Builders of small assembly and test machines need an electric mini slide. It is a linear actuator with its own guide that pushes a gripper or a tool out by 100 mm and draws it back, level or upright. They now use air cylinders, which stop only at their ends. They have their own motors, with brake and encoder, and bolt them on through standard coupling or belt kits. We supply the slide without a motor.

Slides stand side by side, so width matters most. Duty is up to three shifts in dry indoor machines.

We are a maker of linear drives with machining, grinding, heat treatment, sheet-metal work, welding and assembly. Suppliers offer castings, forgings, profiles, plastics, rubber, sintered and printed parts, and all usual transmission parts.

| Target or limit | Value |
| --- | --- |
| Volume | 3,000 a year |
| Works cost | 320 euros at most |
| Stroke, speed | 100 mm, 1 m/s |
| Motor input | 6,000 rpm, 0.415 N m at most |
| Thrust | 150 N |
| Payload | 6 kg, accelerated at 10 m/s² in any position |
| Load on the guide | 631 N down or sideways; 16.3 N m in pitch or yaw |
| Belt pull on the input shaft | 120 N, 4 mm from its end |
| Repeatability | 0.02 mm |
| Running life | 10,000 km |
| Size retracted, with shaft | 275 x 50 x 62 mm at most |
| Mass | 1.9 kg at most |
| Environment | 0 to 60 °C, IP40 |
| Motor kits | 6 mm plain shaft, 32 mm spigot, four M6 on a 32.5 mm square |
| Tools, on top and in front | M5 with 7 mm centring seats; 10 mm pitch on top, 12.5 mm grid in front |
| Base | M5 with 7 mm seats, 25 mm across, 60 mm along |
| Switches | standard type for 8 mm T-slots |

## Design

**What the loads ask for**

The moving parts will weigh about 0.7 kg. Lifting 6 kg upright at 10 m/s² takes 6.7 × (9.8 + 10) = 133 N, so 150 N of thrust is enough.

The guide's hard case is a level slide, fully out. The middle of the ball rows then lies 161 mm behind the front face. A load of 59 N uses up 16.3 N m at an arm of 277 mm, so its centre may hang about 115 mm ahead of that face, less some 15 mm for the slide's own weight and the acceleration.

**Ten millimetres for each turn**

1 m/s at 6,000 rpm means 10 mm of travel a turn. That settles most of the drive.

| Choice | Option | Result |
| --- | --- | --- |
| Drive | Toothed belt, or rack and pinion | 10 mm a turn needs a wheel of 3.2 mm diameter, or a reducer: loses |
| | Sliding screw | about 3 m/s of rubbing in the nut for 10,000 km: loses on wear and repeatability |
| | Ball screw 10 x 10 | chosen |
| Link to the table | Bracket from the nut through a slot | opens the screw chamber over more than 100 mm: loses |
| | Hollow rod and front yoke | one round opening, easily wiped: chosen |
| Guide | Bought miniature rail, size 12 | 43.5 to the channel floor + 13 + an 8 mm table = 64.5 mm, over the 62 allowed: loses |
| | Table as its own rail, on caged balls | 56 mm high: chosen |
| Preload | Adjustable gib | takes width, and is set by hand: loses |
| | Graded balls | chosen |

The screw needs 150 × 10 / 2π = 239 N mm. At 90% efficiency that is 0.27 N m. With 0.08 allowed for seals and idling it is 0.35, against 0.415 available.

**Where the length goes**

The front pilot takes 3 mm, a rubber stop ring 3, travel 102, carrier 43, nut 27, clearance 3 and the rear pilot 3. That makes a 184 mm housing. Travel has 2 mm in reserve. Behind it come the bearing, its nut and 8 mm of free shaft, and in front the cover, a 4 mm gap and the yoke: 248.5 mm in all.

The rod runs 26.5 mm below the balls. A push on the middle of the yoke is only 6 mm off its line, so thrust hardly tilts the guide.

**Balls that stay loaded to the end of the stroke**

Each side has thirteen 4 mm balls at 5 mm pitch, between ground gothic arches of 2.08 mm radius. With the slide out, table and raceways overlap by about 81 mm. A 71 mm cage fits inside that, so every ball works at both ends of travel.

At 16.3 N m an end ball carries 16,300 × 30 / 9,100 = 54 N, where 9,100 mm² is the sum of the squared ball distances. Along one 45° contact line that is 76 N once the other is relieved. I estimate 1,650 MPa of contact stress with preload, still to be tested.

Cages creep. Lugs on the front cover and pins in the table's tail push them back at full stroke. A cage has 5.7 mm of play there, more than the 3 mm stop ring is thick, so it never becomes the end stop.

**Steel tracks in an aluminium profile**

Aluminium cannot carry such contacts, so hardened strips line the channel. Grinding their seats in a 184 mm profile would cost too much. Instead the seats are milled 0.2 mm oversize on three sides. The strips are held by their tracks on a ground master while epoxy sets around them. Balls in 0.001 mm steps then give 0.012 mm of preload.

The price is heat. Over the 36.2 mm between the seats, aluminium outgrows steel by 0.012 mm in 28 K, so the preload is gone at about 48 °C.

**Holding a fast screw**

One double-row angular contact bearing, 8 x 22 x 11, takes thrust both ways. A threaded ring clamps its outer ring, and a sleeve nut its inner one. On a rigid bearing the bare 178 mm screw would whirl at about 11,000 rpm (0.56 × 8.2/4 mm × 5,170 m/s / L²). A short bearing is not rigid, so an acetal ring also steadies the tip inside the rod.

Belt pull bends the shaft most at the M8 x 1 thread root beside the bearing: 120 N × 19.5 mm on 6.8 mm diameter gives 76 MPa before notch effects.

**Air, dirt and stops**

The rod displaces 227 mm² × 100 mm = 23 cm³ a stroke. The chamber breathes through a 4 mm hole with a sintered disc. A wiper closes the rod's opening.

Rubber meets metal at both ends of travel. For precise homing the rear buffer pulls out, and two screw heads on the yoke then land on the front cover, after 1.5 mm more.

**Pieces, materials and processes**

| Piece | Material | Process, and what it asks |
| --- | --- | --- |
| Housing | 6063-T6 | extruded, milled, anodised; slots and hollows come free |
| Table, raceways | 100Cr6 | milled soft, hardened, ground; relief in the arch root |
| Yoke | 6061-T6 | sawn flat bar, milled from two faces, anodised |
| Covers | A380 | die cast, fits machined, painted; draft and cored walls |
| Corner screws | 23MnB4 | cold headed, thread rolled, hardened, zinc plated |
| Nut carrier | 6061-T6 | turned |
| Rod | 304 | precision tube, ground and threaded; bore left as supplied |
| Retaining ring, shaft nut, rod plug | 11SMnPb30 | turned |
| Glide ring, rod bush, tip support | acetal | turned; no moulds for plain rings |
| Ball cages | acetal | moulded; lips must spring off the pins |
| Wiper | TPU | moulded |
| End buffer; buffer ring | NBR | moulded; die cut |

Bought: ball screw with nut, bearing, balls, ring magnet, filter disc, pins, circlip, centring sleeves and standard screws. The slide has no cables of its own. Switches slide into the side slots and read the magnet on the carrier.

**Assembly and service**

1. Press in the filter and bond the raceways.
2. Warm the housing to 55 °C and push in table, cages and balls together from the front.
3. Feed in the finished drive from the rear and fit the corner screws.
4. Slide the front cover over the rod, centre it on the table with 0.6 mm feelers, as its screw holes leave 0.3 mm of play there, and screw it on.
5. Screw the yoke to the table. Tighten the rod screw last: its hole has 0.5 mm of float each way, so nut and bush centre the rod first.

Wiper and bush come out with the yoke and front cover off. The drive leaves to the rear once yoke and corner screws are off. The guide is matched and goes back to the factory.

**Check against the brief**

- Stroke, speed: 100 mm is met. The lead gives 1 m/s at 6,000 rpm; the screw's whirl at that speed is to be tested.
- Thrust and torque: met by calculation, 0.35 N m of 0.415 at 150 N.
- Payload and acceleration: met for thrust, 133 N of 150. The guide, to be tested, also asks that a level load's centre stays within about 100 mm of the front face. The screw can be driven backwards, so upright use needs the motor's brake. The weight alone turns the shaft with about 0.105 N m, so the data sheet asks for a brake that holds at least twice that, 0.21 N m.
- Guide loads: to be tested. Taken one at a time and over the middle of the cages, 631 N puts 24 N on each ball downward, or 49 N on each ball of one row sideways. The rated moment, if it enters at the yoke, pulls each M4 table screw with about 1.5 kN. Contact fatigue sets the limit.
- Belt pull: to be tested, for fatigue at the thread root and for bearing life under this tilt.
- Repeatability: to be tested.
- Life: the screw reaches (2,500/150)³ million turns, or 46,000 km. Guide, fixed bearing, wiper, bush, glide ring and tip support are to be tested.
- Size: met, 248.5 x 44.5 x 56 mm against 275 x 50 x 62.
- Mass: met. The design figure is 1.57 kg; adding up the pieces gives nearer 1.65, with 1.9 allowed.
- Temperature: to be tested. The running fits stay free when warm, but at 60 °C the guide has about 0.005 mm of play. How far that lets the tool shift, against the 0.02 mm of repeatability, must be worked out before release. So must the ball stress at 0 °C, where the preload grows to about 0.021 mm.
- IP40: missed at the guide. The side gaps are 0.6 mm. The table's ball grooves would leave 2 mm open at the front cover, so a half-round rib on the cover stands in each and leaves 0.9 mm. But the channel is open behind the table, by 2.5 mm retracted and far more with the slide out. The 18 table holes also run through into it: unused ones need plugs, which the model lacks. The screw chamber is closed, and is to be tested. Before release the channel must be covered. A stiff cover on the table's tail would reach 206 + 102 = 308 mm when retracted, over the 275 allowed, so it must fold. Still to be worked out are where it folds to, in the 2.5 mm behind the table or in the free corner above the motor block, and whether it lasts 10,000 km; the model has no such cover. If none fits and lasts, the buyer must agree to IP40 for the screw chamber alone.
- Interfaces: met. The motor side has a 6 mm shaft, a 32 mm spigot and four M6 on a 32.5 mm square. M5 holes with 7 mm seats stand on a 12.5 mm grid in the yoke, and 25 mm across by 60 mm along in the base. The switch slots are 8 mm T-slots. On top, 18 holes stand in one plain row at 10 mm pitch, from 0 to 170 mm counted from the first. Leaving out those between 90 and 130 mm would save three holes with seats, but a tool could not be moved along the table in 10 mm steps.
- Cost: not costed. Suppliers' prices and our own machining times at 3,000 a year must be added up against the 320 euros before release. The extrusion, die-cast covers, milled seats with bonded raceways, and table used as rail serve it.

The buffers are for slow contact. A full load at 1 m/s carries 3.4 J, too much for 2.5 mm of rubber. The manual therefore tells users to home at 20 mm/s at most, where the same load carries 1.3 mJ, and to have the motor's controller brake in time: from 1 m/s that takes 50 mm at 10 m/s².

design.py (build123d, millimetres) builds the pieces and their assembly, and ends with product, the parts list, where each made piece names the folder of its shop programs. Its other words: bodies: what moves as one, the first standing still; joins: how the copies of a body hold; joints: a tree, each at 0 in the pose drawn; flexible: thin and springy; stops: copies that meet at the end of a range; couples: gears, screws, belts and cables; order: each copy with the way it comes from, and how far; show: about six seconds of the product at work; stands: false if it is held, hung or bolted down; mounted: what a wall, door or bench holds; planet: wheels on a carrier; carries: the load of its use; yearly: how many are made in a year; spec: the ratings, loads, sizes and flows of such a product; tools: tool points with their payload; unit: two parts of one bought reducer or screw; tolerances: datums, sizes and fits that matter, by piece. Part 1 of 2:

FILE: design.py
"""Electric mini slide, size 45: 100 mm stroke, ball screw 10 x 10, caged ball guide, bare drive shaft.

Each made piece is built with its Z along the travel, X across and Y up.
"""

import math

from build123d import *


# ---- The axis, and stations along it from the yoke's face
STROKE = 100
TRAVEL = STROKE + 2  # from buffer to buffer; the lengths between them stray by 1.3 at most
LEAD = 10
WIDTH = 44.5
HEIGHT = 56
AXIS_H = 22.5
YOKE_T = 10
YOKE_GAP = 4
FRONT_T = 8
HOUSING_L = 184
FRONT_AT = YOKE_T + YOKE_GAP
HOUSING_AT = FRONT_AT + FRONT_T
REAR_AT = HOUSING_AT + HOUSING_L
BOLT_SQUARE = 32.5  # motor face as the cap of a 32 mm ISO 15552 cylinder: four M6 on a 32.5 square
CORNERS = [(i * BOLT_SQUARE / 2, AXIS_H + j * BOLT_SQUARE / 2) for i, j in ((1, 1), (-1, 1), (-1, -1), (1, -1))]

# ---- Holes
PITCH = {3: 0.5, 4: 0.7, 5: 0.8, 6: 1}  # ISO metric coarse
CLEAR = {4: 4.5, 6: 6.4}
FINE_PITCH = 1
DRILL_POINT = 140
MOUNT_M = 5
SEAT_D, SEAT_DEPTH = 7, 1.6  # H7 seat for a 7 mm centring sleeve
LEAD_IN = 0.3
RAMP = 0.8  # length of the lead-ins of rod, bush and wiper
THREAD_CHAMFER = 0.7

# ---- Guide
# Balls are graded for 0.012 of preload across the guide: 30 N a contact. The rated pitch or yaw then presses the end balls with 1,650 MPa.
BALL_D = 4
BALL_COUNT = 13
BALL_PITCH = 5
BALL_Y, BALL_H = 12.9, 49
GUIDE_GAP = 2  # between the table's flank and the raceway
ARCH_R = 0.52 * BALL_D  # gothic arch: each ball touches its two tracks at four points, 45 degrees off the level
CONTACT = BALL_D / 2 / math.sqrt(2)  # from the ball's centre to those points, across and up
ARCH_SHIFT = (ARCH_R - BALL_D / 2) / math.sqrt(2)
RELIEF_D, RELIEF_AT = 1.587, 1.6  # round relief in the arch's root, and its centre from the ball's
RACE_T, RACE_H, RACE_L = 4, 7.2, 183.2
RUN_IN_D, RUN_IN_DEPTH, RUN_IN_L = 3.969, 0.3, 3  # the raceway's track opens toward each end
BOND = 0.2  # toughened epoxy on three sides of each raceway: it takes up the errors of the seat, and the unlike growth of steel and aluminium
CAGE_T, CAGE_H, CAGE_L = 1.6, 7.6, 71
CAGE_POCKET_D = BALL_D + 0.15  # straight through between the balls, where the webs are too thin to strip off an undercut
CAGE_LIP_GAP, CAGE_CUP_D = BALL_D - 0.15, BALL_D + 0.1  # above and below each ball a cupped lip holds it
CAGE_NOTCH_D, CAGE_NOTCH_DEPTH = 2.1, 0.7  # cradles the stop pin
PIN_D, PIN_L, PIN_WALL, PIN_CHAMFER, PIN_SLOT = 2, 10, 0.4, 0.45, 0.24  # ISO 8752
PIN_OUT = 1.3  # it stands in the root of the table's groove and ends this far past the line of the balls
PIN_DEPTH = PIN_L - PIN_OUT - GUIDE_GAP / 2 + 0.3
PIN_AT = 201  # with the slide out, a cage has 5.7 of play between pin and front cover: more than the buffer ring is thick, and all tolerances
CAGE_AT = (HOUSING_AT + PIN_AT - PIN_D / 2) / 2

# ---- Table
TABLE_L, TABLE_W = 193.5, 28
TABLE_EDGE = 0.2
TABLE_T, TABLE_LIP, TABLE_ROOT_R = 12, 2.5, 0.762
TABLE_FLANK = BALL_Y - GUIDE_GAP / 2
TABLE_FIRST, TABLE_PITCH, TABLE_COUNT = 5.5, 10, 18
TABLE_HOLES = [(0, TABLE_FIRST + k * TABLE_PITCH) for k in range(TABLE_COUNT)]
TIE_Y, TIE_H, TIE_M, TIE_DEPTH = 6, 50, 4, 8  # screws from the yoke
SLEEVE_D, SLEEVE_BORE, SLEEVE_L = 6, 4.3, 3
SLEEVE_SLOT = 0.4  # the yoke's far seat is this much longer than wide, so that it only clocks the yoke
BUFFER_D, BUFFER_H, BUFFER_LEVEL = 7.5, REAR_AT - YOKE_T - TABLE_L, 50.2
BUFFER_STEM_D, BUFFER_STEM_L, BUFFER_GRIP, BUFFER_FLAT = 5, 4, 0.6, 2.1
BUFFER_POCKET = BUFFER_STEM_L + 0.5

# ---- Housing
HOUSING_H = 55.3
CHANNEL_W = 29.2
CHANNEL_FLOOR = HEIGHT - TABLE_T - 0.5
RACE_SEAT_Y = BALL_Y + GUIDE_GAP / 2 + RACE_T + BOND
RACE_SEAT_H = RACE_H + 2 * BOND
BORE_D = 28
WEB = 2  # round the hollows of the profile
SLOT_H, SLOT_W, SLOT_INSIDE, SLOT_LIP = 29, 5.2, 6.6, 1.2  # 8 mm T-slot for proximity switches
GROOVE_H, GROOVE_W, GROOVE_INSIDE, GROOVE_LIP = 14.4, 5.4, 6.8, 1.8  # for profile clamps
SLOT_DEPTH = 4.6
SHOULDER_H, SHOULDER_IN, FLUTE_IN = 50.2, 1.2, 2  # the fluted top edge
RIB_CUT_L, RIB_CUT_DEPTH, RIB_CUT_R = 4, 4.2, 3.048
PILOT_D, PILOT_L, PILOT_PLAY = 29, 3, 0.02  # centres each cover on the bore
PILOT_SEAT_L = PILOT_L + 0.5
BREATHER_D, BREATHER_AT = 4, 174  # from the screw chamber to the floor of the far mounting groove
FILTER_D, FILTER_T = 5, 2  # a sintered disc closes it
FILTER_SEAT_D, FILTER_SEAT = 4.9, 2.4
FRONT_M, FRONT_DEPTH = 4, 10
REAR_M, REAR_DEPTH = 6, 13.5
FOOT_Y, FOOT_PITCH, FOOT_DEPTH = 12.5, 60, 8.5
FOOT_HOLES = [(s * FOOT_Y, HOUSING_L / 2 + k * FOOT_PITCH) for s in (1, -1) for k in (-1, 0, 1)]

# ---- Yoke
YOKE_W, YOKE_BOTTOM = 43.5, 1.5
YOKE_CORNER, YOKE_EDGE = 0.7, 0.5
YOKE_GRID = 12.5
YOKE_HOLES = [(i * YOKE_GRID, AXIS_H + j * YOKE_GRID) for i in (-1, 0, 1) for j in (-1, 0, 1) if i or j]
CAP_D, CAP_DEPTH = 7.8, 4.4  # room for an M4 head
ROD_M, ROD_CAP_D, ROD_CAP_DEPTH = 5, 9.8, 5.2
ROD_FLOAT = 0.5  # each way round the rod screw: nut and bush centre the rod before it is tightened
LUG_Y, LUG_M, LUG_DEPTH = 15.5, 3, 6  # for a switch lug
KEY_W, KEY_H, KEY_R, KEY_DEPTH = 17.8, 14.2, 3.5, 1.5  # takes the rod plug's flats, with room for the rod to centre itself
HOME_Y, HOME_H, HOME_M, HOME_DEPTH = 16.5, 28, 4, 7.1  # two heads meet the front cover once the end buffer is pulled out

# ---- Covers; their stations count from the face that lies on the housing
COVER_BOTTOM, COVER_H, COVER_R = 0.3, 55, 1
DRAFT, FRONT_DRAFT, CORE_DRAFT = 1, 2, 2.5
EAR_Y = 15.2
CAGE_LUG_Y, CAGE_LUG_H = 12.5, 53
BALL_RIB_R, BALL_RIB_L = 1.5, 5  # stands in the table's ball groove, 0.5 clear of its flanks and 0.9 of its root
NOTCH_H, NOTCH_W, NOTCH_DEPTH, NOTCH_R = 29.5, 8.2, 5, 1  # clears the whole section of the switch slot
STOP_PAD_DEPTH = 0.3  # bare spot faces for the heads of the homing stop screws
CORE_IN, CORE_OUT, CORE_L = 15.1, 20.4, 15  # pockets that even out the walls
FRONT_CORE_OUT = 19.4  # leaves a full wall under the table
FRONT_CORE_DEPTH, REAR_CORE_DEPTH, FLANGE_CORE_DEPTH = 5, 18, 7
FLANGE_T, FACE_AT, SPIGOT_END = 10, 26.5, 33
BLOCK_H, BLOCK_R, FLANGE_R = 43.9, 5.6, 1.3
SPIGOT_D, SPIGOT_BORE, SPIGOT_EDGE, SPIGOT_ROOT_R = 32, 24.2, 0.6, 0.4
KIT_M, KIT_SPAN, KIT_DEPTH = 3, 19, 6
KIT_HOLES = [(i * a, AXIS_H + j * b) for a, b in ((KIT_SPAN / 2, BOLT_SQUARE / 2), (BOLT_SQUARE / 2, KIT_SPAN / 2)) for i in (1, -1) for j in (1, -1)]
RADIAL_M, RADIAL_AT, RADIAL_COUNT = 3, 29.6, 4
CORNER_BORE_D = 9.2

# ---- Corner screw, class 10.9, tightened to 6 N m; its shank is as strong as the motor screw in its head
CORNER_HEAD_D, CORNER_SUNK, CORNER_AF = 8.8, 0.5, 6
CORNER_HEAD_L, CORNER_L, CORNER_THREAD_L = 18, 20, 18
CORNER_SOCKET, MOTOR_M, MOTOR_DEPTH = 4, 6, 12
CORNER_BLANK_D = REAR_M - 0.65 * PITCH[REAR_M]
CORNER_SEAT = FACE_AT - CORNER_SUNK - CORNER_HEAD_L

# ---- Fixed bearing and its retaining ring
BEARING_BORE, BEARING_D, BEARING_W, BEARING_SPLIT = 8, 22, 11, 13
BEARING_SEAT, SHOULDER_D, SHOULDER_T = 8, 19, 3
HOLLOW_D = 25  # cast, in front of that shoulder
BEARING_AT = REAR_AT + BEARING_SEAT
CLAMP_AT = BEARING_AT + BEARING_W
RING_M, RING_L, RING_BORE = 24, 7, 14.5
RING_NOSE_D, RING_NOSE_L, RING_RECESS_L = 21.6, 2, 1
RING_HOLE_D, RING_HOLE_PCD, RING_HOLE_DEPTH, RING_HOLE_COUNT = 2, 18.6, 3, 4
RING_RELIEF_D = RING_M + 0.3
RING_RELIEF_AT = BEARING_SEAT + BEARING_W - 0.5
RING_RELIEF_L = 2

# ---- Shaft nut
SHAFT_NUT_D, SHAFT_NUT_L, SHAFT_NUT_BORE = 12.5, 15.5, 7
SHAFT_NUT_THREAD = 8.5
LOCK_AT = REAR_AT + RADIAL_AT - CLAMP_AT  # the set screw lies under a radial hole of the spigot
LOCK_L = 3

# ---- Ball screw; its stations count from the shoulder at the bearing
SHAFT_D, SHAFT_END = 6, 34.5
SCREW_D, SCREW_L, SCREW_PLAIN = 10, 178, 6
SCREW_STARTS, TRACK_R, TRACK_PCD = 2, 1.05, 10.3
JOURNAL_THREAD_L, JOURNAL_THREAD_IN = 7, 1  # behind the bearing and under it, so that the nut seats before the thread ends
TIP_D, TIP_L = 6, 9.5
CLIP_GROOVE_D, CLIP_GROOVE_W, CLIP_T = 5.7, 0.8, 0.7  # DIN 471 for a 6 mm shaft
NUT_D, NUT_L, NUT_M, NUT_NOSE_L, NUT_BORE = 23, 27, 18, 10, 10.4
NUT_PILOT_D, NUT_PILOT_L, NUT_THREAD_L = 18.5, 2.5, 6  # the collar centres the nut in its carrier
RETURN_L, RETURN_W, RETURN_DEPTH = 15, 6, 4

# ---- Rod and carrier
ROD_D, ROD_BORE, ROD_L = 17, 12.5, 136.5  # ground to PILOT_PLAY under its size, which centres it in the carrier
ROD_END_M, ROD_END_L, ROD_THREAD_L = 16, 10.5, 9
PLUG_D, PLUG_HEAD_L, PLUG_M, PLUG_THREAD_L = 16.6, 4, 14, 10
PLUG_AF, PLUG_FLAT_L, PLUG_DEPTH = 13, 3, 10
PLUG_AT = YOKE_T - KEY_DEPTH
ROD_AT = PLUG_AT + PLUG_HEAD_L
BUSH_D, BUSH_L, BUSH_FLANGE_D, BUSH_FLANGE_T = 20, 6, 21.4, 1.5
BUSH_GRIP, BUSH_PLAY = 0.05, 0.15  # on the diameter, in the cover and on the rod
SLIP = 0.25  # end play of the loose rings, and room round the wiper's neck
WIPER_SEAT_D, WIPER_T, WIPER_PLAY = 22.6, 3, 0.2
WIPER_GROOVE_D, WIPER_GROOVE_W = 24, 2
HEEL_GRIP, LIP_GRIP = 0.4, 0.6  # on the diameter, in the groove and on the rod
WIPER_BACK = WIPER_T + WIPER_PLAY
WIPER_SEAT_L = WIPER_BACK + BUSH_FLANGE_T
STOP_RING_D, STOP_RING_BORE, STOP_RING_T = 26, 16.5, 3
CARRIER_AT = HOUSING_AT + PILOT_L + STOP_RING_T + TRAVEL
CARRIER_D, CARRIER_L, CARRIER_BORE = 26, 43, 12.5
CARRIER_RELIEF = 2
CARRIER_VENT_D, CARRIER_VENT_AT = 3, 22.5  # the air in the rod leaves here, and not through the nut
CARRIER_SEAT_D = 20.8  # under magnet and glide ring
GLIDE_D, GLIDE_BORE, GLIDE_L = 27.4, 20.9, 10  # runs free in the bore as extruded, also when warm; it keeps the magnet off that bore and away from the steel nut
MAGNET_D, MAGNET_BORE, MAGNET_L = 27, 21, 7  # 5.6 mT in the middle of the switch slot; a switch needs 2.8
NUT_AT = CARRIER_AT + CARRIER_L
SUPPORT_D, SUPPORT_BORE, SUPPORT_L = 12.15, 6.08, 7  # runs free in the rod's unmachined bore, also when warm


# ---------------------------------------------------------------- sketches and cutters


def outline(corners, plane=Plane.XY):
    """A face through (x, y) or (x, y, radius) corners."""
    with BuildSketch(plane, mode=Mode.PRIVATE) as sketch:
        with BuildLine():
            Polyline([tuple(c[:2]) for c in corners], close=True)
        make_face()
        for c in corners:
            if len(c) > 2:
                fillet(sketch.vertices().sort_by_distance((c[0], c[1], 0))[0], c[2])
    return sketch.sketch


def both_sides(half):
    """The corners of a right half, followed by their mirror images."""
    return [*half, *((-c[0], *c[1:]) for c in reversed(half))]


def half_section(profile):
    """The (radius, z) section of a round piece, to revolve about Z."""
    return outline(profile, Plane.XZ)


def drill_depth(m, depth):
    """Depth of the core hole under a blind thread."""
    return depth + 1.5 * PITCH[m] + 0.1


def point_length(d):
    return d / 2 / math.tan(math.radians(DRILL_POINT / 2))


def hole(*steps, point=False, lead_in=LEAD_IN):
    """A stepped hole from z = 0 downward: (diameter, depth) from the mouth on."""
    r = steps[0][0] / 2
    profile, top = [(0, 0), (r + lead_in, 0)], lead_in
    for d, depth in steps:
        profile += [(d / 2, -top), (d / 2, -depth)]
        top = depth
    profile.append((0, -top - point * point_length(steps[-1][0])))
    with BuildPart(mode=Mode.PRIVATE) as cutter:
        revolve(half_section(list(dict.fromkeys(profile))), Axis.Z)
    return cutter.part


def tapped(m, depth, *mouth):
    """A blind tapped hole with its core hole, under the steps of its mouth."""
    return hole(*mouth, (m, depth), (m - PITCH[m], drill_depth(m, depth)), point=True)


def facing(direction, points):
    """Places for holes whose mouths look along direction."""
    return [Location(Plane(origin=p, z_dir=direction)) for p in points]


def arch_centre(x, y, way, flank):
    """Centre of the arc of a track's upper (1) or lower (-1) flank; the ball's centre is at x, y and the root lies toward way."""
    return x - way * ARCH_SHIFT, y - flank * ARCH_SHIFT


def ball_track(x, y, way):
    """Section of a ground gothic arch, with the relief in its root."""
    with BuildSketch(mode=Mode.PRIVATE) as track:
        for flank, mode in ((1, Mode.ADD), (-1, Mode.INTERSECT)):
            with Locations(arch_centre(x, y, way, flank)):
                Circle(ARCH_R, mode=mode)
        with Locations((x + way * RELIEF_AT, y)):
            Circle(RELIEF_D / 2)
    return track.sketch


def lean(length, angle):
    return length * math.tan(math.radians(angle))


# ---------------------------------------------------------------- housing


def side_slot(level, width, inside, lip, r):
    """Corners of a lipped slot in the right side, from below."""
    side, back = WIDTH / 2, WIDTH / 2 - SLOT_DEPTH
    low = [(side, -width / 2, 0.4), (side - lip, -width / 2, 0.3), (side - lip, -inside / 2, 0.3), (back, -inside / 2, r)]
    return [*((x, level + y, e) for x, y, e in low), *((x, level - y, e) for x, y, e in reversed(low))]


def housing_section(stock=0):
    """The extruded section, with stock left under the base and in the raceway seats."""
    side, wall = WIDTH / 2, CHANNEL_W / 2
    seat, back = RACE_SEAT_H / 2 - stock, RACE_SEAT_Y - stock
    root = (0.4,) if stock else ()
    base = [(side - 1.2, -stock), (side - 0.8, 0)] if stock else []
    half = [
        *base,
        (side, 0, 0.6),
        *side_slot(GROOVE_H, GROOVE_W, GROOVE_INSIDE, GROOVE_LIP, 2.2),
        *side_slot(SLOT_H, SLOT_W, SLOT_INSIDE, SLOT_LIP, 0.6),
        (side, SHOULDER_H, 0.3),
        (side - SHOULDER_IN, SHOULDER_H, 0.3),
        (side - SHOULDER_IN, SHOULDER_H + 0.8, 0.3),
        (side - FLUTE_IN, SHOULDER_H + 1.2, 0.4),
        (side - FLUTE_IN, HOUSING_H - 2.4, 0.4),
        (side - SHOULDER_IN, HOUSING_H - 1.8, 0.4),
        (side - SHOULDER_IN, HOUSING_H, 1),
        (wall, HOUSING_H, 0.4),
        (wall, BALL_H + seat),
        (back, BALL_H + seat, *root),
        (back, BALL_H - seat, *root),
        (wall, BALL_H - seat),
        (wall, CHANNEL_FLOOR, 0.5),
    ]
    with BuildSketch(mode=Mode.PRIVATE) as hollows:
        with Locations((0, WEB)):
            Rectangle(2 * FOOT_Y - SEAT_D - WEB, AXIS_H / 2, align=(Align.CENTER, Align.MIN))
        with Locations((WEB / 2, CHANNEL_FLOOR - WEB)):
            Rectangle((BOLT_SQUARE - REAR_M - 3 * WEB) / 2, AXIS_H / 2, align=(Align.MIN, Align.MAX))
        with Locations((side - WEB, GROOVE_H + GROOVE_INSIDE / 2 + WEB)):
            Rectangle(side / 2, SLOT_H - GROOVE_H - (SLOT_INSIDE + GROOVE_INSIDE) / 2 - 2 * WEB, align=(Align.MAX, Align.MIN))
        mirror(about=Plane.YZ)
        with Locations((0, AXIS_H)):
            Circle(BORE_D / 2 + WEB, mode=Mode.SUBTRACT)
        fillet(hollows.vertices(), 1)
    with BuildSketch(mode=Mode.PRIVATE) as section:
        add(outline(both_sides(half)))
        add(hollows.sketch, mode=Mode.SUBTRACT)
        with Locations((0, AXIS_H)):
            Circle(BORE_D / 2, mode=Mode.SUBTRACT)
    return section.sketch


def make_housing():
    with BuildPart() as housing:
        extrude(housing_section(), HOUSING_L, dir=(0, 0, 1))
        # the rib between the slots stops short of the front cover
        inner = WIDTH / 2 - RIB_CUT_DEPTH
        for s in (1, -1):
            cut = [(s * inner, 0), (s * WIDTH, 0), (s * WIDTH, RIB_CUT_L), (s * inner, RIB_CUT_L, RIB_CUT_R)]
            extrude(outline(cut, Plane.XZ.offset(-GROOVE_H)), SLOT_H - GROOVE_H, dir=(0, 1, 0), mode=Mode.SUBTRACT)
        # seats and threads for the covers
        for z, way, m, depth in ((0, -1, FRONT_M, FRONT_DEPTH), (HOUSING_L, 1, REAR_M, REAR_DEPTH)):
            with Locations(facing((0, 0, way), [(0, AXIS_H, z)])):
                add(hole((PILOT_D, PILOT_SEAT_L)), mode=Mode.SUBTRACT)
            with Locations(facing((0, 0, way), [(x, y, z) for x, y in CORNERS])):
                add(tapped(m, depth), mode=Mode.SUBTRACT)
        # breather with the seat of its filter
        with Locations(facing((1, 0, 0), [(WIDTH / 2, GROOVE_H, BREATHER_AT)])):
            add(hole((FILTER_SEAT_D, SLOT_DEPTH + FILTER_SEAT), (BREATHER_D, WIDTH / 2), lead_in=0), mode=Mode.SUBTRACT)
        # mounting threads with centring seats
        with Locations(facing((0, -1, 0), [(x, 0, z) for x, z in FOOT_HOLES])):
            add(tapped(MOUNT_M, FOOT_DEPTH, (SEAT_D, SEAT_DEPTH)), mode=Mode.SUBTRACT)
    return housing.part


def make_breather_filter():
    with BuildPart() as disc:
        with BuildSketch():
            Circle(FILTER_D / 2)
        extrude(amount=FILTER_T)
        chamfer(disc.edges().filter_by(GeomType.CIRCLE), LEAD_IN)
    return disc.part


# ---------------------------------------------------------------- guide


def make_table():
    """Origin: middle of the top face's front edge."""
    with BuildPart() as table:
        with BuildSketch() as section:
            add(outline(both_sides([(TABLE_FLANK, -TABLE_T), (TABLE_FLANK, -TABLE_LIP, TABLE_ROOT_R), (TABLE_W / 2, -TABLE_LIP), (TABLE_W / 2, 0)])))
            chamfer([v for v in section.vertices() if abs(v.Y + TABLE_T) < 0.01 or (abs(v.X) > BALL_Y and v.Y < -TABLE_EDGE)], TABLE_EDGE)
            for s in (1, -1):
                add(ball_track(s * BALL_Y, BALL_H - HEIGHT, -s), mode=Mode.SUBTRACT)
        extrude(section.sketch, TABLE_L, dir=(0, 0, 1))
        chamfer(table.faces().sort_by(Axis.Y)[-1].edges(), TABLE_EDGE)
        with Locations(facing((0, 1, 0), [(x, 0, z) for x, z in TABLE_HOLES])):
            add(hole((SEAT_D, SEAT_DEPTH), (MOUNT_M, TABLE_T), lead_in=0.1), mode=Mode.SUBTRACT)
        with Locations(facing((0, 1, 0), [(x, -SEAT_DEPTH, z) for x, z in TABLE_HOLES])):  # countersunk threads
            add(hole((MOUNT_M, 1)), mode=Mode.SUBTRACT)
        with Locations(facing((0, 0, -1), [(s * TIE_Y, TIE_H - HEIGHT, 0) for s in (1, -1)])):
            add(tapped(TIE_M, TIE_DEPTH, (SLEEVE_D, SEAT_DEPTH)), mode=Mode.SUBTRACT)
        with Locations((0, BUFFER_LEVEL - HEIGHT, TABLE_L)):
            add(hole((BUFFER_STEM_D, BUFFER_POCKET), point=True), mode=Mode.SUBTRACT)
        for s in (1, -1):
            with Locations(facing((s, 0, 0), [(s * TABLE_FLANK, BALL_H - HEIGHT, PIN_AT - YOKE_T)])):
                add(hole((PIN_D, PIN_DEPTH), point=True, lead_in=0), mode=Mode.SUBTRACT)
    return table.part


def make_raceway():
    """Origin: on the line of the balls' centres, at half length."""
    face = GUIDE_GAP / 2
    with BuildPart() as raceway:
        with BuildSketch() as section:
            with Locations((face, 0)):
                Rectangle(RACE_T, RACE_H, align=(Align.MIN, Align.CENTER))
            add(ball_track(0, 0, 1), mode=Mode.SUBTRACT)
        extrude(section.sketch, RACE_L / 2, both=True)
        for s in (1, -1):  # run-ins
            with Locations(facing((RUN_IN_DEPTH, 0, s * RUN_IN_L), [(RUN_IN_DEPTH, 0, s * RACE_L / 2)])):
                Cylinder(RUN_IN_D / 2, 4 * RUN_IN_L, mode=Mode.SUBTRACT)
    return raceway.part


BALL_STATIONS = [(k - (BALL_COUNT - 1) / 2) * BALL_PITCH for k in range(BALL_COUNT)]


def make_ball_cage():
    """The balls click into their pockets, past lips that spring aside."""
    with BuildPart() as cage:
        with BuildSketch(Plane.YZ):
            RectangleRounded(CAGE_H, CAGE_L, 0.5)
            with Locations([(0, s * (CAGE_L / 2 + CAGE_NOTCH_D / 2 - CAGE_NOTCH_DEPTH)) for s in (1, -1)]):
                Circle(CAGE_NOTCH_D / 2, mode=Mode.SUBTRACT)
        extrude(amount=CAGE_T / 2, both=True)
        with BuildSketch(Plane.YZ):
            with Locations([(0, z) for z in BALL_STATIONS]):
                Circle(CAGE_POCKET_D / 2)
            Rectangle(CAGE_LIP_GAP, CAGE_L, mode=Mode.INTERSECT)
        extrude(amount=CAGE_T / 2, both=True, mode=Mode.SUBTRACT)
        with Locations([(0, 0, z) for z in BALL_STATIONS]):
            Sphere(CAGE_CUP_D / 2, rotation=(0, 90, 0), mode=Mode.SUBTRACT)
    return cage.part


def make_guide_ball():
    with BuildPart() as ball:
        Sphere(BALL_D / 2)
    return ball.part


def make_cage_stop_pin():
    """Slotted spring pin ISO 8752, from z = 0 down."""
    with BuildPart() as pin:
        with Locations((0, 0, -PIN_L / 2)):
            Cylinder(PIN_D / 2, PIN_L)
            chamfer(pin.edges().filter_by(GeomType.CIRCLE), PIN_CHAMFER, PIN_WALL / 2)
            Cylinder(PIN_D / 2 - PIN_WALL, PIN_L, mode=Mode.SUBTRACT)
        with Locations((0, -PIN_D / 2, -PIN_L / 2)):
            Box(PIN_SLOT, PIN_D, PIN_L, mode=Mode.SUBTRACT)
    return pin.part


def make_end_buffer():
    """Origin: under the head."""
    stem, head = (BUFFER_STEM_D + BUFFER_GRIP) / 2, BUFFER_D / 2
    with BuildPart() as buffer:
        revolve(half_section([(0, -BUFFER_STEM_L), (stem - 0.5, -BUFFER_STEM_L), (stem, 1 - BUFFER_STEM_L), (stem, 0), (head, 0), (head, BUFFER_H, 1.8), (0, BUFFER_H)]), Axis.Z)
        with Locations((0, -BUFFER_FLAT, 0)):  # a flat on the stem lets the air out of the pocket
            Box(BUFFER_D, BUFFER_D, BUFFER_STEM_L, align=(Align.CENTER, Align.MAX, Align.MAX), mode=Mode.SUBTRACT)
    return buffer.part


# ---------------------------------------------------------------- yoke


def make_yoke():
    with BuildPart() as yoke:
        with BuildSketch() as plate:
            with Locations((0, YOKE_BOTTOM)):
                Rectangle(YOKE_W, HEIGHT - YOKE_BOTTOM, align=(Align.CENTER, Align.MIN))
            chamfer(plate.vertices(), YOKE_CORNER)
        extrude(amount=YOKE_T)
        chamfer(yoke.edges().filter_by(Plane.XY), YOKE_EDGE)
        # tool face
        front = (0, 0, -1)
        with Locations(facing(front, [(x, y, 0) for x, y in YOKE_HOLES])):
            add(hole((SEAT_D, SEAT_DEPTH), (MOUNT_M, YOKE_T)), mode=Mode.SUBTRACT)
        with Locations(facing(front, [(0, AXIS_H, 0)])):
            add(hole((ROD_CAP_D, ROD_CAP_DEPTH), (ROD_M + 2 * ROD_FLOAT, YOKE_T)), mode=Mode.SUBTRACT)
        with Locations(facing(front, [(s * LUG_Y, TIE_H, 0) for s in (1, -1)])):
            add(tapped(LUG_M, LUG_DEPTH), mode=Mode.SUBTRACT)
        with BuildSketch():
            with Locations((0, TIE_H)):
                SlotCenterToCenter(2 * TIE_Y, CAP_D)
        extrude(amount=CAP_DEPTH, mode=Mode.SUBTRACT)
        # back
        with Locations([(s * TIE_Y, TIE_H, YOKE_T) for s in (1, -1)]):
            add(hole((SLEEVE_D, SEAT_DEPTH), (CLEAR[TIE_M], YOKE_T)), mode=Mode.SUBTRACT)
        for width, depth, taper in ((SLEEVE_D, SEAT_DEPTH, 0), (SLEEVE_D + 2 * LEAD_IN, LEAD_IN, 45)):
            with BuildSketch(Plane.XY.offset(YOKE_T)):
                with Locations((TIE_Y, TIE_H)):
                    SlotCenterToCenter(SLEEVE_SLOT, width)
            extrude(amount=-depth, taper=taper, mode=Mode.SUBTRACT)
        with Locations([(s * HOME_Y, HOME_H, YOKE_T) for s in (1, -1)]):
            add(tapped(HOME_M, HOME_DEPTH), mode=Mode.SUBTRACT)
        with BuildSketch(Plane.XY.offset(YOKE_T)):
            with Locations((0, AXIS_H)):
                RectangleRounded(KEY_W, KEY_H, KEY_R)
        extrude(amount=-KEY_DEPTH, mode=Mode.SUBTRACT)
    return yoke.part


def make_centring_sleeve():
    with BuildPart() as sleeve:
        Cylinder(SLEEVE_D / 2, SLEEVE_L)
        chamfer(sleeve.edges().filter_by(GeomType.CIRCLE), LEAD_IN)
        Cylinder(SLEEVE_BORE / 2, SLEEVE_L, mode=Mode.SUBTRACT)
    return sleeve.part


# ---------------------------------------------------------------- covers


def core_pocket(x0, x1, y0, y1, depth):
    """A drafted pocket of these sizes at z = 0, reaching to z = depth."""
    way, w, h = math.copysign(1, depth), abs(x1 - x0), abs(y1 - y0)
    with BuildPart(mode=Mode.PRIVATE) as pocket:
        for z in (-way, depth):
            shrink = lean(way * z, CORE_DRAFT)
            with BuildSketch(Plane.XY.offset(z)):
                with Locations(((x0 + x1) / 2, (y0 + y1) / 2)):
                    RectangleRounded(w - 2 * shrink, h - 2 * shrink, 0.45 * min(w, h) - shrink)
        loft(ruled=True)
        fillet(pocket.faces().sort_by(Axis.Z)[-1 if depth > 0 else 0].edges(), 0.8)
    return pocket.part


def front_cover_casting(stock=0):
    """The plate as cast, with stock on its joint face. Origin: on the housing's face, level with the underside."""
    side, back = WIDTH / 2, WIDTH / 2 - NOTCH_DEPTH
    low, high = NOTCH_H - NOTCH_W / 2, NOTCH_H + NOTCH_W / 2
    half = [
        (side, COVER_BOTTOM, COVER_R), (side, low, 0.8), (back, low, NOTCH_R), (back, high, NOTCH_R), (side, high, 0.8), (side, COVER_H, COVER_R),
        (EAR_Y, COVER_H, 0.8), (EAR_Y, CAGE_LUG_H, 0.8), (CAGE_LUG_Y, CAGE_LUG_H, 0.8), (CAGE_LUG_Y, CHANNEL_FLOOR, 0.5),
    ]
    with BuildPart(mode=Mode.PRIVATE) as casting:
        extrude(outline(both_sides(half), Plane.XY.offset(stock)), FRONT_T + stock, dir=(0, 0, -1))
        draft(casting.faces().filter_by(Axis.Z, reverse=True), Plane.XY.reverse(), FRONT_DRAFT)
        fillet(casting.faces().sort_by(Axis.Z)[0].edges(), 0.5)
        with Locations([(s * BALL_Y, BALL_H, stock) for s in (1, -1)]):  # ribs in the table's ball grooves
            Cone(BALL_RIB_R - lean(BALL_RIB_L, FRONT_DRAFT), BALL_RIB_R + lean(stock, FRONT_DRAFT), BALL_RIB_L + stock, align=(Align.CENTER, Align.CENTER, Align.MAX))
        for s in (1, -1):
            add(core_pocket(-CORE_L * 0.7, CORE_L * 0.7, AXIS_H + s * CORE_IN, AXIS_H + s * FRONT_CORE_OUT, -FRONT_CORE_DEPTH), mode=Mode.SUBTRACT)
            add(core_pocket(s * CORE_IN, s * (side - RIB_CUT_DEPTH), AXIS_H - CORE_L * 0.7, low - 2, -FRONT_CORE_DEPTH), mode=Mode.SUBTRACT)
    return casting.part


def pilot_section(way):
    r = (PILOT_D - PILOT_PLAY) / 2
    return half_section([(0, 0), (r, 0), (r, way * (PILOT_L - LEAD_IN)), (r - LEAD_IN, way * PILOT_L), (0, way * PILOT_L)])


def make_front_cover():
    with BuildPart() as cover:
        add(front_cover_casting())
        revolve(Pos(0, AXIS_H) * pilot_section(1), Axis((0, AXIS_H, 0), (0, 0, 1)))
        with Locations((0, AXIS_H, PILOT_L)):
            add(hole((BUSH_D, PILOT_L + FRONT_T)), mode=Mode.SUBTRACT)
        with Locations(facing((0, 0, -1), [(0, AXIS_H, -FRONT_T)])):
            add(hole((WIPER_SEAT_D, WIPER_BACK - WIPER_GROOVE_W), (WIPER_GROOVE_D, WIPER_BACK), (WIPER_SEAT_D, WIPER_SEAT_L)), mode=Mode.SUBTRACT)
        with Locations(facing((0, 0, -1), [(x, y, -FRONT_T) for x, y in CORNERS])):
            add(hole((CAP_D, CAP_DEPTH), (CLEAR[FRONT_M], FRONT_T), lead_in=0), mode=Mode.SUBTRACT)
        with Locations(facing((0, 0, -1), [(s * HOME_Y, HOME_H, -FRONT_T) for s in (1, -1)])):
            add(hole((CAP_D, STOP_PAD_DEPTH), lead_in=0), mode=Mode.SUBTRACT)
    return cover.part


def rear_cover_casting(stock=0):
    """Flange and motor block as cast, with stock on both faces. Origin: on the housing's face, level with the underside."""
    with BuildPart(mode=Mode.PRIVATE) as flange:
        extrude(outline(both_sides([(WIDTH / 2, COVER_BOTTOM, FLANGE_R), (WIDTH / 2, COVER_H, FLANGE_R)]), Plane.XY.offset(-stock)), FLANGE_T + stock, dir=(0, 0, 1))
        draft(flange.faces().filter_by(Axis.Z, reverse=True), Plane.XY, DRAFT)
        fillet(flange.faces().sort_by(Axis.Z)[-1].edges(), COVER_R)
    with BuildPart(mode=Mode.PRIVATE) as casting:
        with BuildSketch(Plane.XY.offset(-stock)):
            with Locations((0, AXIS_H)):
                RectangleRounded(WIDTH, BLOCK_H, BLOCK_R)
        extrude(amount=FACE_AT + 2 * stock)
        draft(casting.faces().filter_by(Axis.Z, reverse=True), Plane.XY, DRAFT)
        add(flange.part)
        step = [e for e in casting.edges() if FLANGE_T - 1.5 * COVER_R < e.bounding_box().min.Z < FLANGE_T + 0.1 and AXIS_H < e.bounding_box().min.Y and e.bounding_box().max.Y < AXIS_H + BLOCK_H / 2]
        fillet(step, COVER_R)
        for s in (1, -1):
            add(core_pocket(-CORE_L / 2, CORE_L / 2, AXIS_H + s * CORE_IN, AXIS_H + s * CORE_OUT, REAR_CORE_DEPTH), mode=Mode.SUBTRACT)
            add(core_pocket(s * CORE_IN, s * CORE_OUT, AXIS_H - CORE_L / 2, AXIS_H + CORE_L / 2, REAR_CORE_DEPTH), mode=Mode.SUBTRACT)
            add(core_pocket(s * BUFFER_D / 3, s * CORE_OUT, BALL_H - 3, BALL_H + 3, FLANGE_CORE_DEPTH), mode=Mode.SUBTRACT)
    return casting.part


def rear_bore_profile():
    """(radius, z) of the rear cover's bore, from the spigot's mouth inward."""
    mouth, relief_end, floor = SPIGOT_BORE / 2, RING_RELIEF_AT + RING_RELIEF_L, BEARING_SEAT - SHOULDER_T
    return [
        (mouth + LEAD_IN, SPIGOT_END), (mouth, SPIGOT_END - LEAD_IN), (mouth, FACE_AT), (RING_M / 2, FACE_AT), (RING_M / 2, relief_end),
        (RING_RELIEF_D / 2, relief_end), (RING_RELIEF_D / 2, RING_RELIEF_AT), (BEARING_D / 2 + LEAD_IN, RING_RELIEF_AT),
        (BEARING_D / 2, RING_RELIEF_AT - LEAD_IN), (BEARING_D / 2, BEARING_SEAT), (SHOULDER_D / 2, BEARING_SEAT), (SHOULDER_D / 2, floor),
        (HOLLOW_D / 2 - lean(floor + PILOT_L, CORE_DRAFT), floor, 1), (HOLLOW_D / 2, -PILOT_L),
    ]


def make_rear_cover():
    axis, spigot = Axis((0, AXIS_H, 0), (0, 0, 1)), SPIGOT_D / 2
    with BuildPart() as cover:
        add(rear_cover_casting())
        revolve(Pos(0, AXIS_H) * pilot_section(-1), axis)
        revolve(Pos(0, AXIS_H) * half_section([(0, FACE_AT), (spigot, FACE_AT), (spigot, SPIGOT_END - SPIGOT_EDGE), (spigot - SPIGOT_EDGE, SPIGOT_END), (0, SPIGOT_END)]), axis)
        fillet(cover.edges().filter_by_position(Axis.Z, FACE_AT - 0.01, FACE_AT + 0.01).sort_by(SortBy.LENGTH)[-1], SPIGOT_ROOT_R)
        revolve(Pos(0, AXIS_H) * half_section([(0, SPIGOT_END), *rear_bore_profile(), (0, -PILOT_L)]), axis, mode=Mode.SUBTRACT)
        with Locations([(x, y, FACE_AT) for x, y in CORNERS]):
            add(hole((CORNER_BORE_D, FACE_AT - CORNER_SEAT), (CLEAR[REAR_M], FACE_AT), lead_in=0), mode=Mode.SUBTRACT)
        with Locations([(x, y, FACE_AT) for x, y in KIT_HOLES]):
            add(tapped(KIT_M, KIT_DEPTH), mode=Mode.SUBTRACT)
        with Locations((0, AXIS_H, RADIAL_AT)):
            with PolarLocations(spigot, RADIAL_COUNT):
                add(hole((RADIAL_M, spigot / 2)), rotation=(0, 90, 0), mode=Mode.SUBTRACT)
    return cover.part


def twelve_points():
    """Corners of the double hexagon socket."""
    tip, root = CORNER_AF / 2 / math.cos(math.radians(30)), CORNER_AF / 2 / math.cos(math.radians(15))
    return [((root if k % 2 else tip) * math.cos(math.radians(15 * k)), (root if k % 2 else tip) * math.sin(math.radians(15 * k))) for k in range(24)]


def make_corner_screw():
    """Origin: under the head, whose inside thread takes the motor kit."""
    head, thread, blank, run_out = CORNER_HEAD_D / 2, REAR_M / 2, CORNER_BLANK_D / 2, CORNER_THREAD_L - CORNER_L
    with BuildPart() as screw:
        revolve(half_section([
            (0, -CORNER_L), (thread - 0.6, -CORNER_L), (thread, 0.6 - CORNER_L), (thread, run_out), (blank, run_out), (blank, 0, 0.2),
            (head, 0, 0.2), (head, CORNER_HEAD_L, 0.3), (0, CORNER_HEAD_L)]), Axis.Z)
        extrude(outline(twelve_points(), Plane.XY.offset(CORNER_HEAD_L)), CORNER_SOCKET, dir=(0, 0, -1), mode=Mode.SUBTRACT)
        with Locations((0, 0, CORNER_HEAD_L - CORNER_SOCKET)):
            add(hole((MOTOR_M, MOTOR_DEPTH - CORNER_SOCKET), (MOTOR_M - PITCH[MOTOR_M], drill_depth(MOTOR_M, MOTOR_DEPTH) - CORNER_SOCKET), point=True, lead_in=0), mode=Mode.SUBTRACT)
    return screw.part


# ---------------------------------------------------------------- screw drive


def make_ball_screw():
    """Origin: the shoulder at the fixed bearing."""
    r, tip, journal, shaft = SCREW_D / 2, TIP_D / 2, BEARING_BORE / 2, SHAFT_D / 2
    end, groove, thread_end = -SCREW_L - TIP_L, -SCREW_L - SUPPORT_L - 2 * SLIP, BEARING_W + JOURNAL_THREAD_L
    with BuildPart() as screw:
        revolve(half_section([
            (0, end), (tip - 0.4, end), (tip, end + 0.4), (tip, groove - CLIP_GROOVE_W), (CLIP_GROOVE_D / 2, groove - CLIP_GROOVE_W),
            (CLIP_GROOVE_D / 2, groove), (tip, groove), (tip, -SCREW_L), (r, -SCREW_L), (r, 0), (journal, 0), (journal, thread_end - 0.6),
            (journal - 0.6, thread_end), (shaft, thread_end), (shaft, SHAFT_END - LEAD_IN), (shaft - LEAD_IN, SHAFT_END), (0, SHAFT_END)]), Axis.Z)
        with BuildPart(mode=Mode.PRIVATE) as track:  # one turn of the ball track
            with BuildLine():
                path = Helix(LEAD, LEAD, TRACK_PCD / 2)
            with BuildSketch(Plane(origin=path @ 0, z_dir=path % 0)):
                Circle(TRACK_R)
            sweep(is_frenet=True)
        for k in range(math.ceil((SCREW_L - SCREW_PLAIN) / LEAD) * SCREW_STARTS - 1):
            add(Pos(0, 0, -SCREW_PLAIN - LEAD - k * LEAD / SCREW_STARTS) * Rot(0, 0, 45) * track.part, mode=Mode.SUBTRACT, clean=False)
    return screw.part


def return_plane():
    return Plane((0, NUT_D / 2 - RETURN_DEPTH, NUT_L / 2), x_dir=(0, 0, 1), z_dir=(0, 1, 0))


def make_ball_nut():
    """Origin: the shoulder behind the threaded nose."""
    r, nose, bore = NUT_D / 2, NUT_M / 2, NUT_BORE / 2
    pilot, thread_end = (NUT_PILOT_D - PILOT_PLAY) / 2, NUT_THREAD_L - NUT_NOSE_L
    with BuildPart() as nut:
        revolve(half_section([
            (bore, -NUT_NOSE_L), (nose - 0.6, -NUT_NOSE_L), (nose, 0.6 - NUT_NOSE_L), (nose, thread_end), (nose - 0.7, thread_end),
            (nose - 0.7, -NUT_PILOT_L), (pilot - LEAD_IN, -NUT_PILOT_L), (pilot, LEAD_IN - NUT_PILOT_L), (pilot, 0), (r, 0),
            (r, NUT_L - 0.5), (r - 0.5, NUT_L), (bore + 2, NUT_L), (bore + 2, NUT_L - 1), (bore, NUT_L - 1)]), Axis.Z)
        with PolarLocations(0, SCREW_STARTS):
            add(make_ball_return(), mode=Mode.SUBTRACT)
    return nut.part


def make_ball_return():
    """The plastic insert that leads the balls back, in the nut's coordinates."""
    with BuildPart(mode=Mode.PRIVATE) as insert:
        with BuildSketch(return_plane()):
            SlotOverall(RETURN_L, RETURN_W, rotation=25)
        extrude(amount=RETURN_DEPTH + 1)
        Cylinder(NUT_D / 2, 2 * NUT_L, mode=Mode.INTERSECT)
    return insert.part


def make_bearing_inner_ring():
    with BuildPart() as ring:
        revolve(half_section([(BEARING_BORE / 2, 0), (BEARING_SPLIT / 2, 0), (BEARING_SPLIT / 2, BEARING_W), (BEARING_BORE / 2, BEARING_W)]), Axis.Z)
    return ring.part


def make_bearing_outer_ring():
    """With balls and seals."""
    r, seal, split = BEARING_D / 2, SHOULDER_D / 2, BEARING_SPLIT / 2 + 0.05
    with BuildPart() as ring:
        revolve(half_section([
            (split, 0.3), (seal, 0.3), (seal, 0), (r, 0, 0.3), (r, BEARING_W, 0.3), (seal, BEARING_W), (seal, BEARING_W - 0.3), (split, BEARING_W - 0.3)]), Axis.Z)
    return ring.part


def make_retaining_ring():
    """Origin: the face that presses on the bearing's outer ring."""
    r, nose, bore, recess = RING_M / 2, RING_NOSE_D / 2, RING_BORE / 2, SHOULDER_D / 2
    with BuildPart() as ring:
        revolve(half_section([
            (recess, 0), (nose, 0), (nose, RING_NOSE_L), (r - THREAD_CHAMFER, RING_NOSE_L), (r, RING_NOSE_L + THREAD_CHAMFER),
            (r, RING_L - THREAD_CHAMFER), (r - THREAD_CHAMFER, RING_L),
            (bore, RING_L), (bore, RING_RECESS_L), (recess, RING_RECESS_L)]), Axis.Z)
        with Locations((0, 0, RING_L)):
            with PolarLocations(RING_HOLE_PCD / 2, RING_HOLE_COUNT, 45):  # for a pin spanner
                add(hole((RING_HOLE_D, RING_HOLE_DEPTH), point=True, lead_in=0), mode=Mode.SUBTRACT)
    return ring.part


def make_shaft_nut():
    """Origin: the face that presses on the bearing's inner ring."""
    r, thread, bore = SHAFT_NUT_D / 2, BEARING_BORE / 2, SHAFT_NUT_BORE / 2
    with BuildPart() as nut:
        revolve(half_section([
            (thread + LEAD_IN, 0), (r - LEAD_IN, 0), (r, LEAD_IN), (r, SHAFT_NUT_L - LEAD_IN), (r - LEAD_IN, SHAFT_NUT_L), (bore, SHAFT_NUT_L),
            (bore, SHAFT_NUT_THREAD), (thread, SHAFT_NUT_THREAD), (thread, LEAD_IN)]), Axis.Z)
        with Locations(facing((0, -1, 0), [(0, -r, LOCK_AT)])):
            add(hole((RADIAL_M, r), lead_in=0), mode=Mode.SUBTRACT)
    return nut.part


MAGNET_SEAT_AT = CARRIER_L - GLIDE_L - MAGNET_L - SLIP
ROD_SOCKET_L = ROD_AT + ROD_L - CARRIER_AT
ROD_PILOT_DEPTH = ROD_SOCKET_L - ROD_THREAD_L + 0.5
NUT_SOCKET_L, NUT_PILOT_DEPTH = NUT_NOSE_L + 3, NUT_PILOT_L + 0.5


def socket(pilot, pilot_depth, m, length):
    """Steps of a fine thread between its pilot bore and its relief."""
    return (pilot, pilot_depth), (m, length - CARRIER_RELIEF), (m + 0.3, length)


def make_nut_carrier():
    """Origin: the front face."""
    r, seat = CARRIER_D / 2, CARRIER_SEAT_D / 2
    with BuildPart() as carrier:
        revolve(half_section([
            (0, 0), (r - LEAD_IN, 0), (r, LEAD_IN), (r, MAGNET_SEAT_AT), (seat, MAGNET_SEAT_AT), (seat, CARRIER_L - LEAD_IN), (seat - LEAD_IN, CARRIER_L), (0, CARRIER_L)]), Axis.Z)
        with Locations(facing((0, 0, -1), [(0, 0, 0)])):
            add(hole(*socket(ROD_D, ROD_PILOT_DEPTH, ROD_END_M, ROD_SOCKET_L), (CARRIER_BORE, CARRIER_L)), mode=Mode.SUBTRACT)
        with Locations((0, 0, CARRIER_L)):
            add(hole(*socket(NUT_PILOT_D, NUT_PILOT_DEPTH, NUT_M, NUT_SOCKET_L), lead_in=0.1), mode=Mode.SUBTRACT)
        with Locations(facing((0, 1, 0), [(0, r, CARRIER_VENT_AT)])):
            add(hole((CARRIER_VENT_D, r), lead_in=0), mode=Mode.SUBTRACT)
    return carrier.part


def glider(d, bore, length):
    """A turned acetal ring, chamfered at both ends. Air passes through its play."""
    with BuildPart(mode=Mode.PRIVATE) as ring:
        with BuildSketch():
            Circle(d / 2)
        extrude(amount=length)
        chamfer(ring.edges().filter_by(GeomType.CIRCLE), LEAD_IN)
        Cylinder(bore / 2, 2 * length, mode=Mode.SUBTRACT)
    return ring.part


def make_glide_ring():
    return glider(GLIDE_D, GLIDE_BORE, GLIDE_L)


def make_magnet():
    with BuildPart() as magnet:
        with BuildSketch():
            Circle(MAGNET_D / 2)
            Circle(MAGNET_BORE / 2, mode=Mode.SUBTRACT)
        extrude(amount=MAGNET_L)
    return magnet.part


ROD_TAP_L = PLUG_THREAD_L + 2
ROD_CORE_L = ROD_TAP_L + 2

def make_rod():
    """Origin: the front end."""
    r, end, shoulder = (ROD_D - PILOT_PLAY) / 2, ROD_END_M / 2, ROD_L - ROD_END_L
    with BuildPart() as rod:
        revolve(half_section([
            (0, 0), (r - LEAD_IN, 0), (r, RAMP), (r, shoulder - (r - end)), (end, shoulder), (end, ROD_L - THREAD_CHAMFER), (end - THREAD_CHAMFER, ROD_L), (0, ROD_L)]), Axis.Z)
        with Locations(facing((0, 0, -1), [(0, 0, 0)])):
            add(hole((PLUG_M, ROD_TAP_L), (PLUG_M - FINE_PITCH, ROD_CORE_L), (ROD_BORE, ROD_L), lead_in=0.1), mode=Mode.SUBTRACT)
        with Locations((0, 0, ROD_L)):
            add(hole((ROD_BORE, 1)), mode=Mode.SUBTRACT)
    return rod.part


PLUG_L = PLUG_HEAD_L + PLUG_THREAD_L
PLUG_RELIEF_D, PLUG_RELIEF_L = PLUG_M - 1.5 * FINE_PITCH, 2 * FINE_PITCH


def make_rod_plug():
    """Origin: the face that bears on the yoke."""
    r, thread, relief = PLUG_D / 2, PLUG_M / 2, PLUG_RELIEF_D / 2
    with BuildPart() as plug:
        revolve(half_section([
            (0, 0), (r - LEAD_IN, 0), (r, LEAD_IN), (r, PLUG_HEAD_L), (relief, PLUG_HEAD_L), (relief, PLUG_HEAD_L + PLUG_RELIEF_L),
            (thread, PLUG_HEAD_L + PLUG_RELIEF_L), (thread, PLUG_L - THREAD_CHAMFER), (thread - THREAD_CHAMFER, PLUG_L), (0, PLUG_L)]), Axis.Z)
        with Locations(facing((0, 0, -1), [(0, 0, 0)])):
            add(tapped(ROD_M, PLUG_DEPTH), mode=Mode.SUBTRACT)
        with Locations([(0, s * (PLUG_AF + PLUG_D) / 2, PLUG_FLAT_L / 2) for s in (1, -1)]):
            Box(PLUG_D, PLUG_D, PLUG_FLAT_L, mode=Mode.SUBTRACT)
    return plug.part


def make_rod_bush():
    """Origin: under the flange, which lies between a shoulder of the front cover and the wiper."""
    r, bore, flange = (BUSH_D + BUSH_GRIP) / 2, (ROD_D + BUSH_PLAY) / 2, BUSH_FLANGE_D / 2
    with BuildPart() as bush:
        revolve(half_section([
            (bore + LEAD_IN, -BUSH_L), (r - LEAD_IN, -BUSH_L), (r, RAMP - BUSH_L), (r, 0), (flange, 0), (flange, BUSH_FLANGE_T),
            (bore, BUSH_FLANGE_T), (bore, RAMP - BUSH_L)]), Axis.Z)
    return bush.part


def make_wiper():
    """Origin: the back, on the flange of the bush; the heel sits in the cover's groove and the lip leans outward."""
    heel, neck, rod, lip = (WIPER_GROOVE_D + HEEL_GRIP) / 2, (WIPER_SEAT_D - SLIP) / 2, ROD_D / 2, (ROD_D - LIP_GRIP) / 2
    shoulder = WIPER_PLAY - WIPER_GROOVE_W
    with BuildPart() as wiper:
        revolve(half_section([
            (rod + 0.6, 0), (heel - RAMP, 0), (heel, -RAMP), (heel, shoulder), (neck, shoulder), (neck, -WIPER_T), (neck - 0.9, -WIPER_T),
            (neck - 1.1, -1.4), (rod + 1, -1.4), (rod + 0.3, -WIPER_T), (lip, -WIPER_T), (lip, 0.3 - WIPER_T)]), Axis.Z)
    return wiper.part


def make_buffer_ring():
    with BuildPart() as ring:
        with BuildSketch():
            Circle(STOP_RING_D / 2)
            Circle(STOP_RING_BORE / 2, mode=Mode.SUBTRACT)
        extrude(amount=STOP_RING_T)
    return ring.part


def make_tip_support():
    return glider(SUPPORT_D, SUPPORT_BORE, SUPPORT_L)


# ---------------------------------------------------------------- standard parts


def make_circlip():
    """DIN 471, 6 x 0.7."""
    inner = CLIP_GROOVE_D / 2
    with BuildPart() as ring:
        with BuildSketch():
            with Locations((0, 0.25)):
                Circle(inner + 1.05)
            with Locations((0, -1.7)):
                Rectangle(6.3, 5, align=(Align.CENTER, Align.MAX))
            Circle(inner + 2.7, mode=Mode.INTERSECT)
            Circle(inner, mode=Mode.SUBTRACT)
            Rectangle(1.5, 8, align=(Align.CENTER, Align.MAX), mode=Mode.SUBTRACT)
            with Locations((-1.95, -3.9), (1.95, -3.9)):
                Circle(0.6, mode=Mode.SUBTRACT)
        extrude(amount=CLIP_T)
    return ring.part


SCREW_LENGTH, STOP_SCREW_LENGTH = 12, 6


def socket_screw(m, length, head, key, socket):
    """A screw with a hexagon socket; head is its (radius, z) outline above z = 0."""
    top = head[-1][1]
    with BuildPart() as screw:
        revolve(half_section([(0, -length), (0.38 * m, -length), (m / 2, 0.12 * m - length), (m / 2, 0), *head, (0, top)]), Axis.Z)
        with BuildSketch(Plane.XY.offset(top)):
            RegularPolygon(key / 2, 6, major_radius=False)
        extrude(amount=-socket, mode=Mode.SUBTRACT)
    return screw.part


def make_cap_screw():
    """ISO 4762 M4 x 12."""
    return socket_screw(4, SCREW_LENGTH, [(3.5, 0), (3.5, 3.6), (3.15, 4)], 3, 2.2)


def make_rod_screw():
    """ISO 4762 M5 x 12."""
    return socket_screw(5, SCREW_LENGTH, [(4.25, 0), (4.25, 4.5), (3.85, 5)], 4, 2.75)


def make_homing_stop_screw():
    """DIN 7984 M4 x 6."""
    return socket_screw(HOME_M, STOP_SCREW_LENGTH, [(3.5, 0), (3.5, 2.5), (3.2, 2.8)], 2.5, 2.3)


def make_set_screw():
    """ISO 4026 M3 x 3."""
    with BuildPart() as screw:
        revolve(half_section([(0, -LOCK_L), (1.15, -LOCK_L), (1.5, 0.35 - LOCK_L), (1.5, 0), (0, 0)]), Axis.Z)
        with BuildSketch():
            RegularPolygon(0.75, 6, major_radius=False)
        extrude(amount=-1.2, mode=Mode.SUBTRACT)
    return screw.part


def at(station, across=0, level=AXIS_H, way=1):
    """Sets a piece at a station of the slide; way -1 turns its Z toward the yoke."""
    return Location(Plane((station, across, level), x_dir=(0, way, 0), z_dir=(way, 0, 0)))


if __name__ == "__main__":
    raceway, cage, ball, pin = make_raceway(), make_ball_cage(), make_guide_ball(), make_cage_stop_pin()
    corner_screw, cap_screw, stop_screw = make_corner_screw(), make_cap_screw(), make_homing_stop_screw()
    sleeve, ball_return = make_centring_sleeve(), make_ball_return()
    support_at = BEARING_AT - SCREW_L - SLIP - SUPPORT_L
    assembly = Compound(children=[
        at(HOUSING_AT, level=0) * make_housing(),  # Housing-1
        *[at(HOUSING_AT + HOUSING_L / 2, s * BALL_Y, BALL_H, s) * raceway for s in (1, -1)],  # Raceway
        Location((HOUSING_AT + BREATHER_AT, WIDTH / 2 - SLOT_DEPTH - FILTER_SEAT, GROOVE_H), (-90, 0, 0)) * make_breather_filter(),  # Breather filter-1
        at(HOUSING_AT, level=0) * make_front_cover(),  # Front cover-1
        at(FRONT_AT + WIPER_SEAT_L, way=-1) * make_rod_bush(),  # Rod bush-1
        at(FRONT_AT + WIPER_BACK) * make_wiper(),  # Wiper-1
        *[at(FRONT_AT + CAP_DEPTH, y, z, -1) * cap_screw for y, z in CORNERS],  # Cap screw
        at(REAR_AT, level=0) * make_rear_cover(),  # Rear cover-1
        *[at(REAR_AT + CORNER_SEAT, y, z) * corner_screw for y, z in CORNERS],  # Corner screw
        at(BEARING_AT) * make_bearing_outer_ring(),  # Bearing outer ring-1
        at(CLAMP_AT) * make_retaining_ring(),  # Retaining ring-1
        at(BEARING_AT) * make_ball_screw(),  # Ball screw-1
        at(BEARING_AT) * make_bearing_inner_ring(),  # Bearing inner ring-1
        at(CLAMP_AT) * make_shaft_nut(),  # Shaft nut-1
        Location((CLAMP_AT + LOCK_AT, 0, AXIS_H - SHAFT_D / 2 - LOCK_L), (180, 0, 0)) * make_set_screw(),  # Set screw-1
        at(support_at) * make_tip_support(),  # Tip support-1
        at(support_at - SLIP - CLIP_T) * make_circlip(),  # Circlip-1
        at(NUT_AT) * make_ball_nut(),  # Ball nut-1
        *[at(NUT_AT) * Rot(0, 0, 360 * k / SCREW_STARTS) * ball_return for k in range(SCREW_STARTS)],  # Ball return
        at(CARRIER_AT) * make_nut_carrier(),  # Nut carrier-1
        at(NUT_AT - GLIDE_L) * make_glide_ring(),  # Glide ring-1
        at(CARRIER_AT + MAGNET_SEAT_AT) * make_magnet(),  # Magnet-1
        at(ROD_AT) * make_rod(),  # Rod-1
        at(CARRIER_AT - STOP_RING_T) * make_buffer_ring(),  # Buffer ring-1
        at(PLUG_AT) * make_rod_plug(),  # Rod plug-1
        at(0, level=0) * make_yoke(),  # Yoke-1
        at(ROD_CAP_DEPTH, way=-1) * make_rod_screw(),  # Rod screw-1
        *[at(CAP_DEPTH, s * TIE_Y, TIE_H, -1) * cap_screw for s in (1, -1)],  # Cap screw
        *[at(YOKE_T, s * TIE_Y, TIE_H) * sleeve for s in (1, -1)],  # Centring sleeve
        *[at(YOKE_T, s * HOME_Y, HOME_H) * stop_screw for s in (1, -1)],  # Homing stop screw
        at(YOKE_T, level=HEIGHT) * make_table(),  # Table-1
        at(YOKE_T + TABLE_L, level=BUFFER_LEVEL) * make_end_buffer(),  # End buffer-1
        *[Location(Plane((PIN_AT, s * (BALL_Y + PIN_OUT), BALL_H), x_dir=(0, 0, -s), z_dir=(0, s, 0))) * pin for s in (1, -1)],  # Cage stop pin
        *[at(CAGE_AT, s * BALL_Y, BALL_H) * cage for s in (1, -1)],  # Ball cage
        *[at(CAGE_AT + z, s * BALL_Y, BALL_H) * ball for s in (1, -1) for z in BALL_STATIONS],  # Guide ball
    ])


def copies(name, first, last):
    return [f"{name}-{k}" for k in range(first, last + 1)]


def thread(male, d, pitch, start, end):
    return {"male": male, "d": d, "pitch": pitch, "from": [0, 0, start], "to": [0, 0, end]}


def seats(d, points):
    return [{"at": list(point), "d": d, "size": "H7", "position": 0.04} for point in points]


def gauged_track(x, y, way, z):
    """A ball track, gauged over balls; one dressed wheel grinds both its flanks."""
    return {"at": [round(x + way * CONTACT, 3), round(y + CONTACT, 3), z], "position": 0.004, "ra": 0.2}
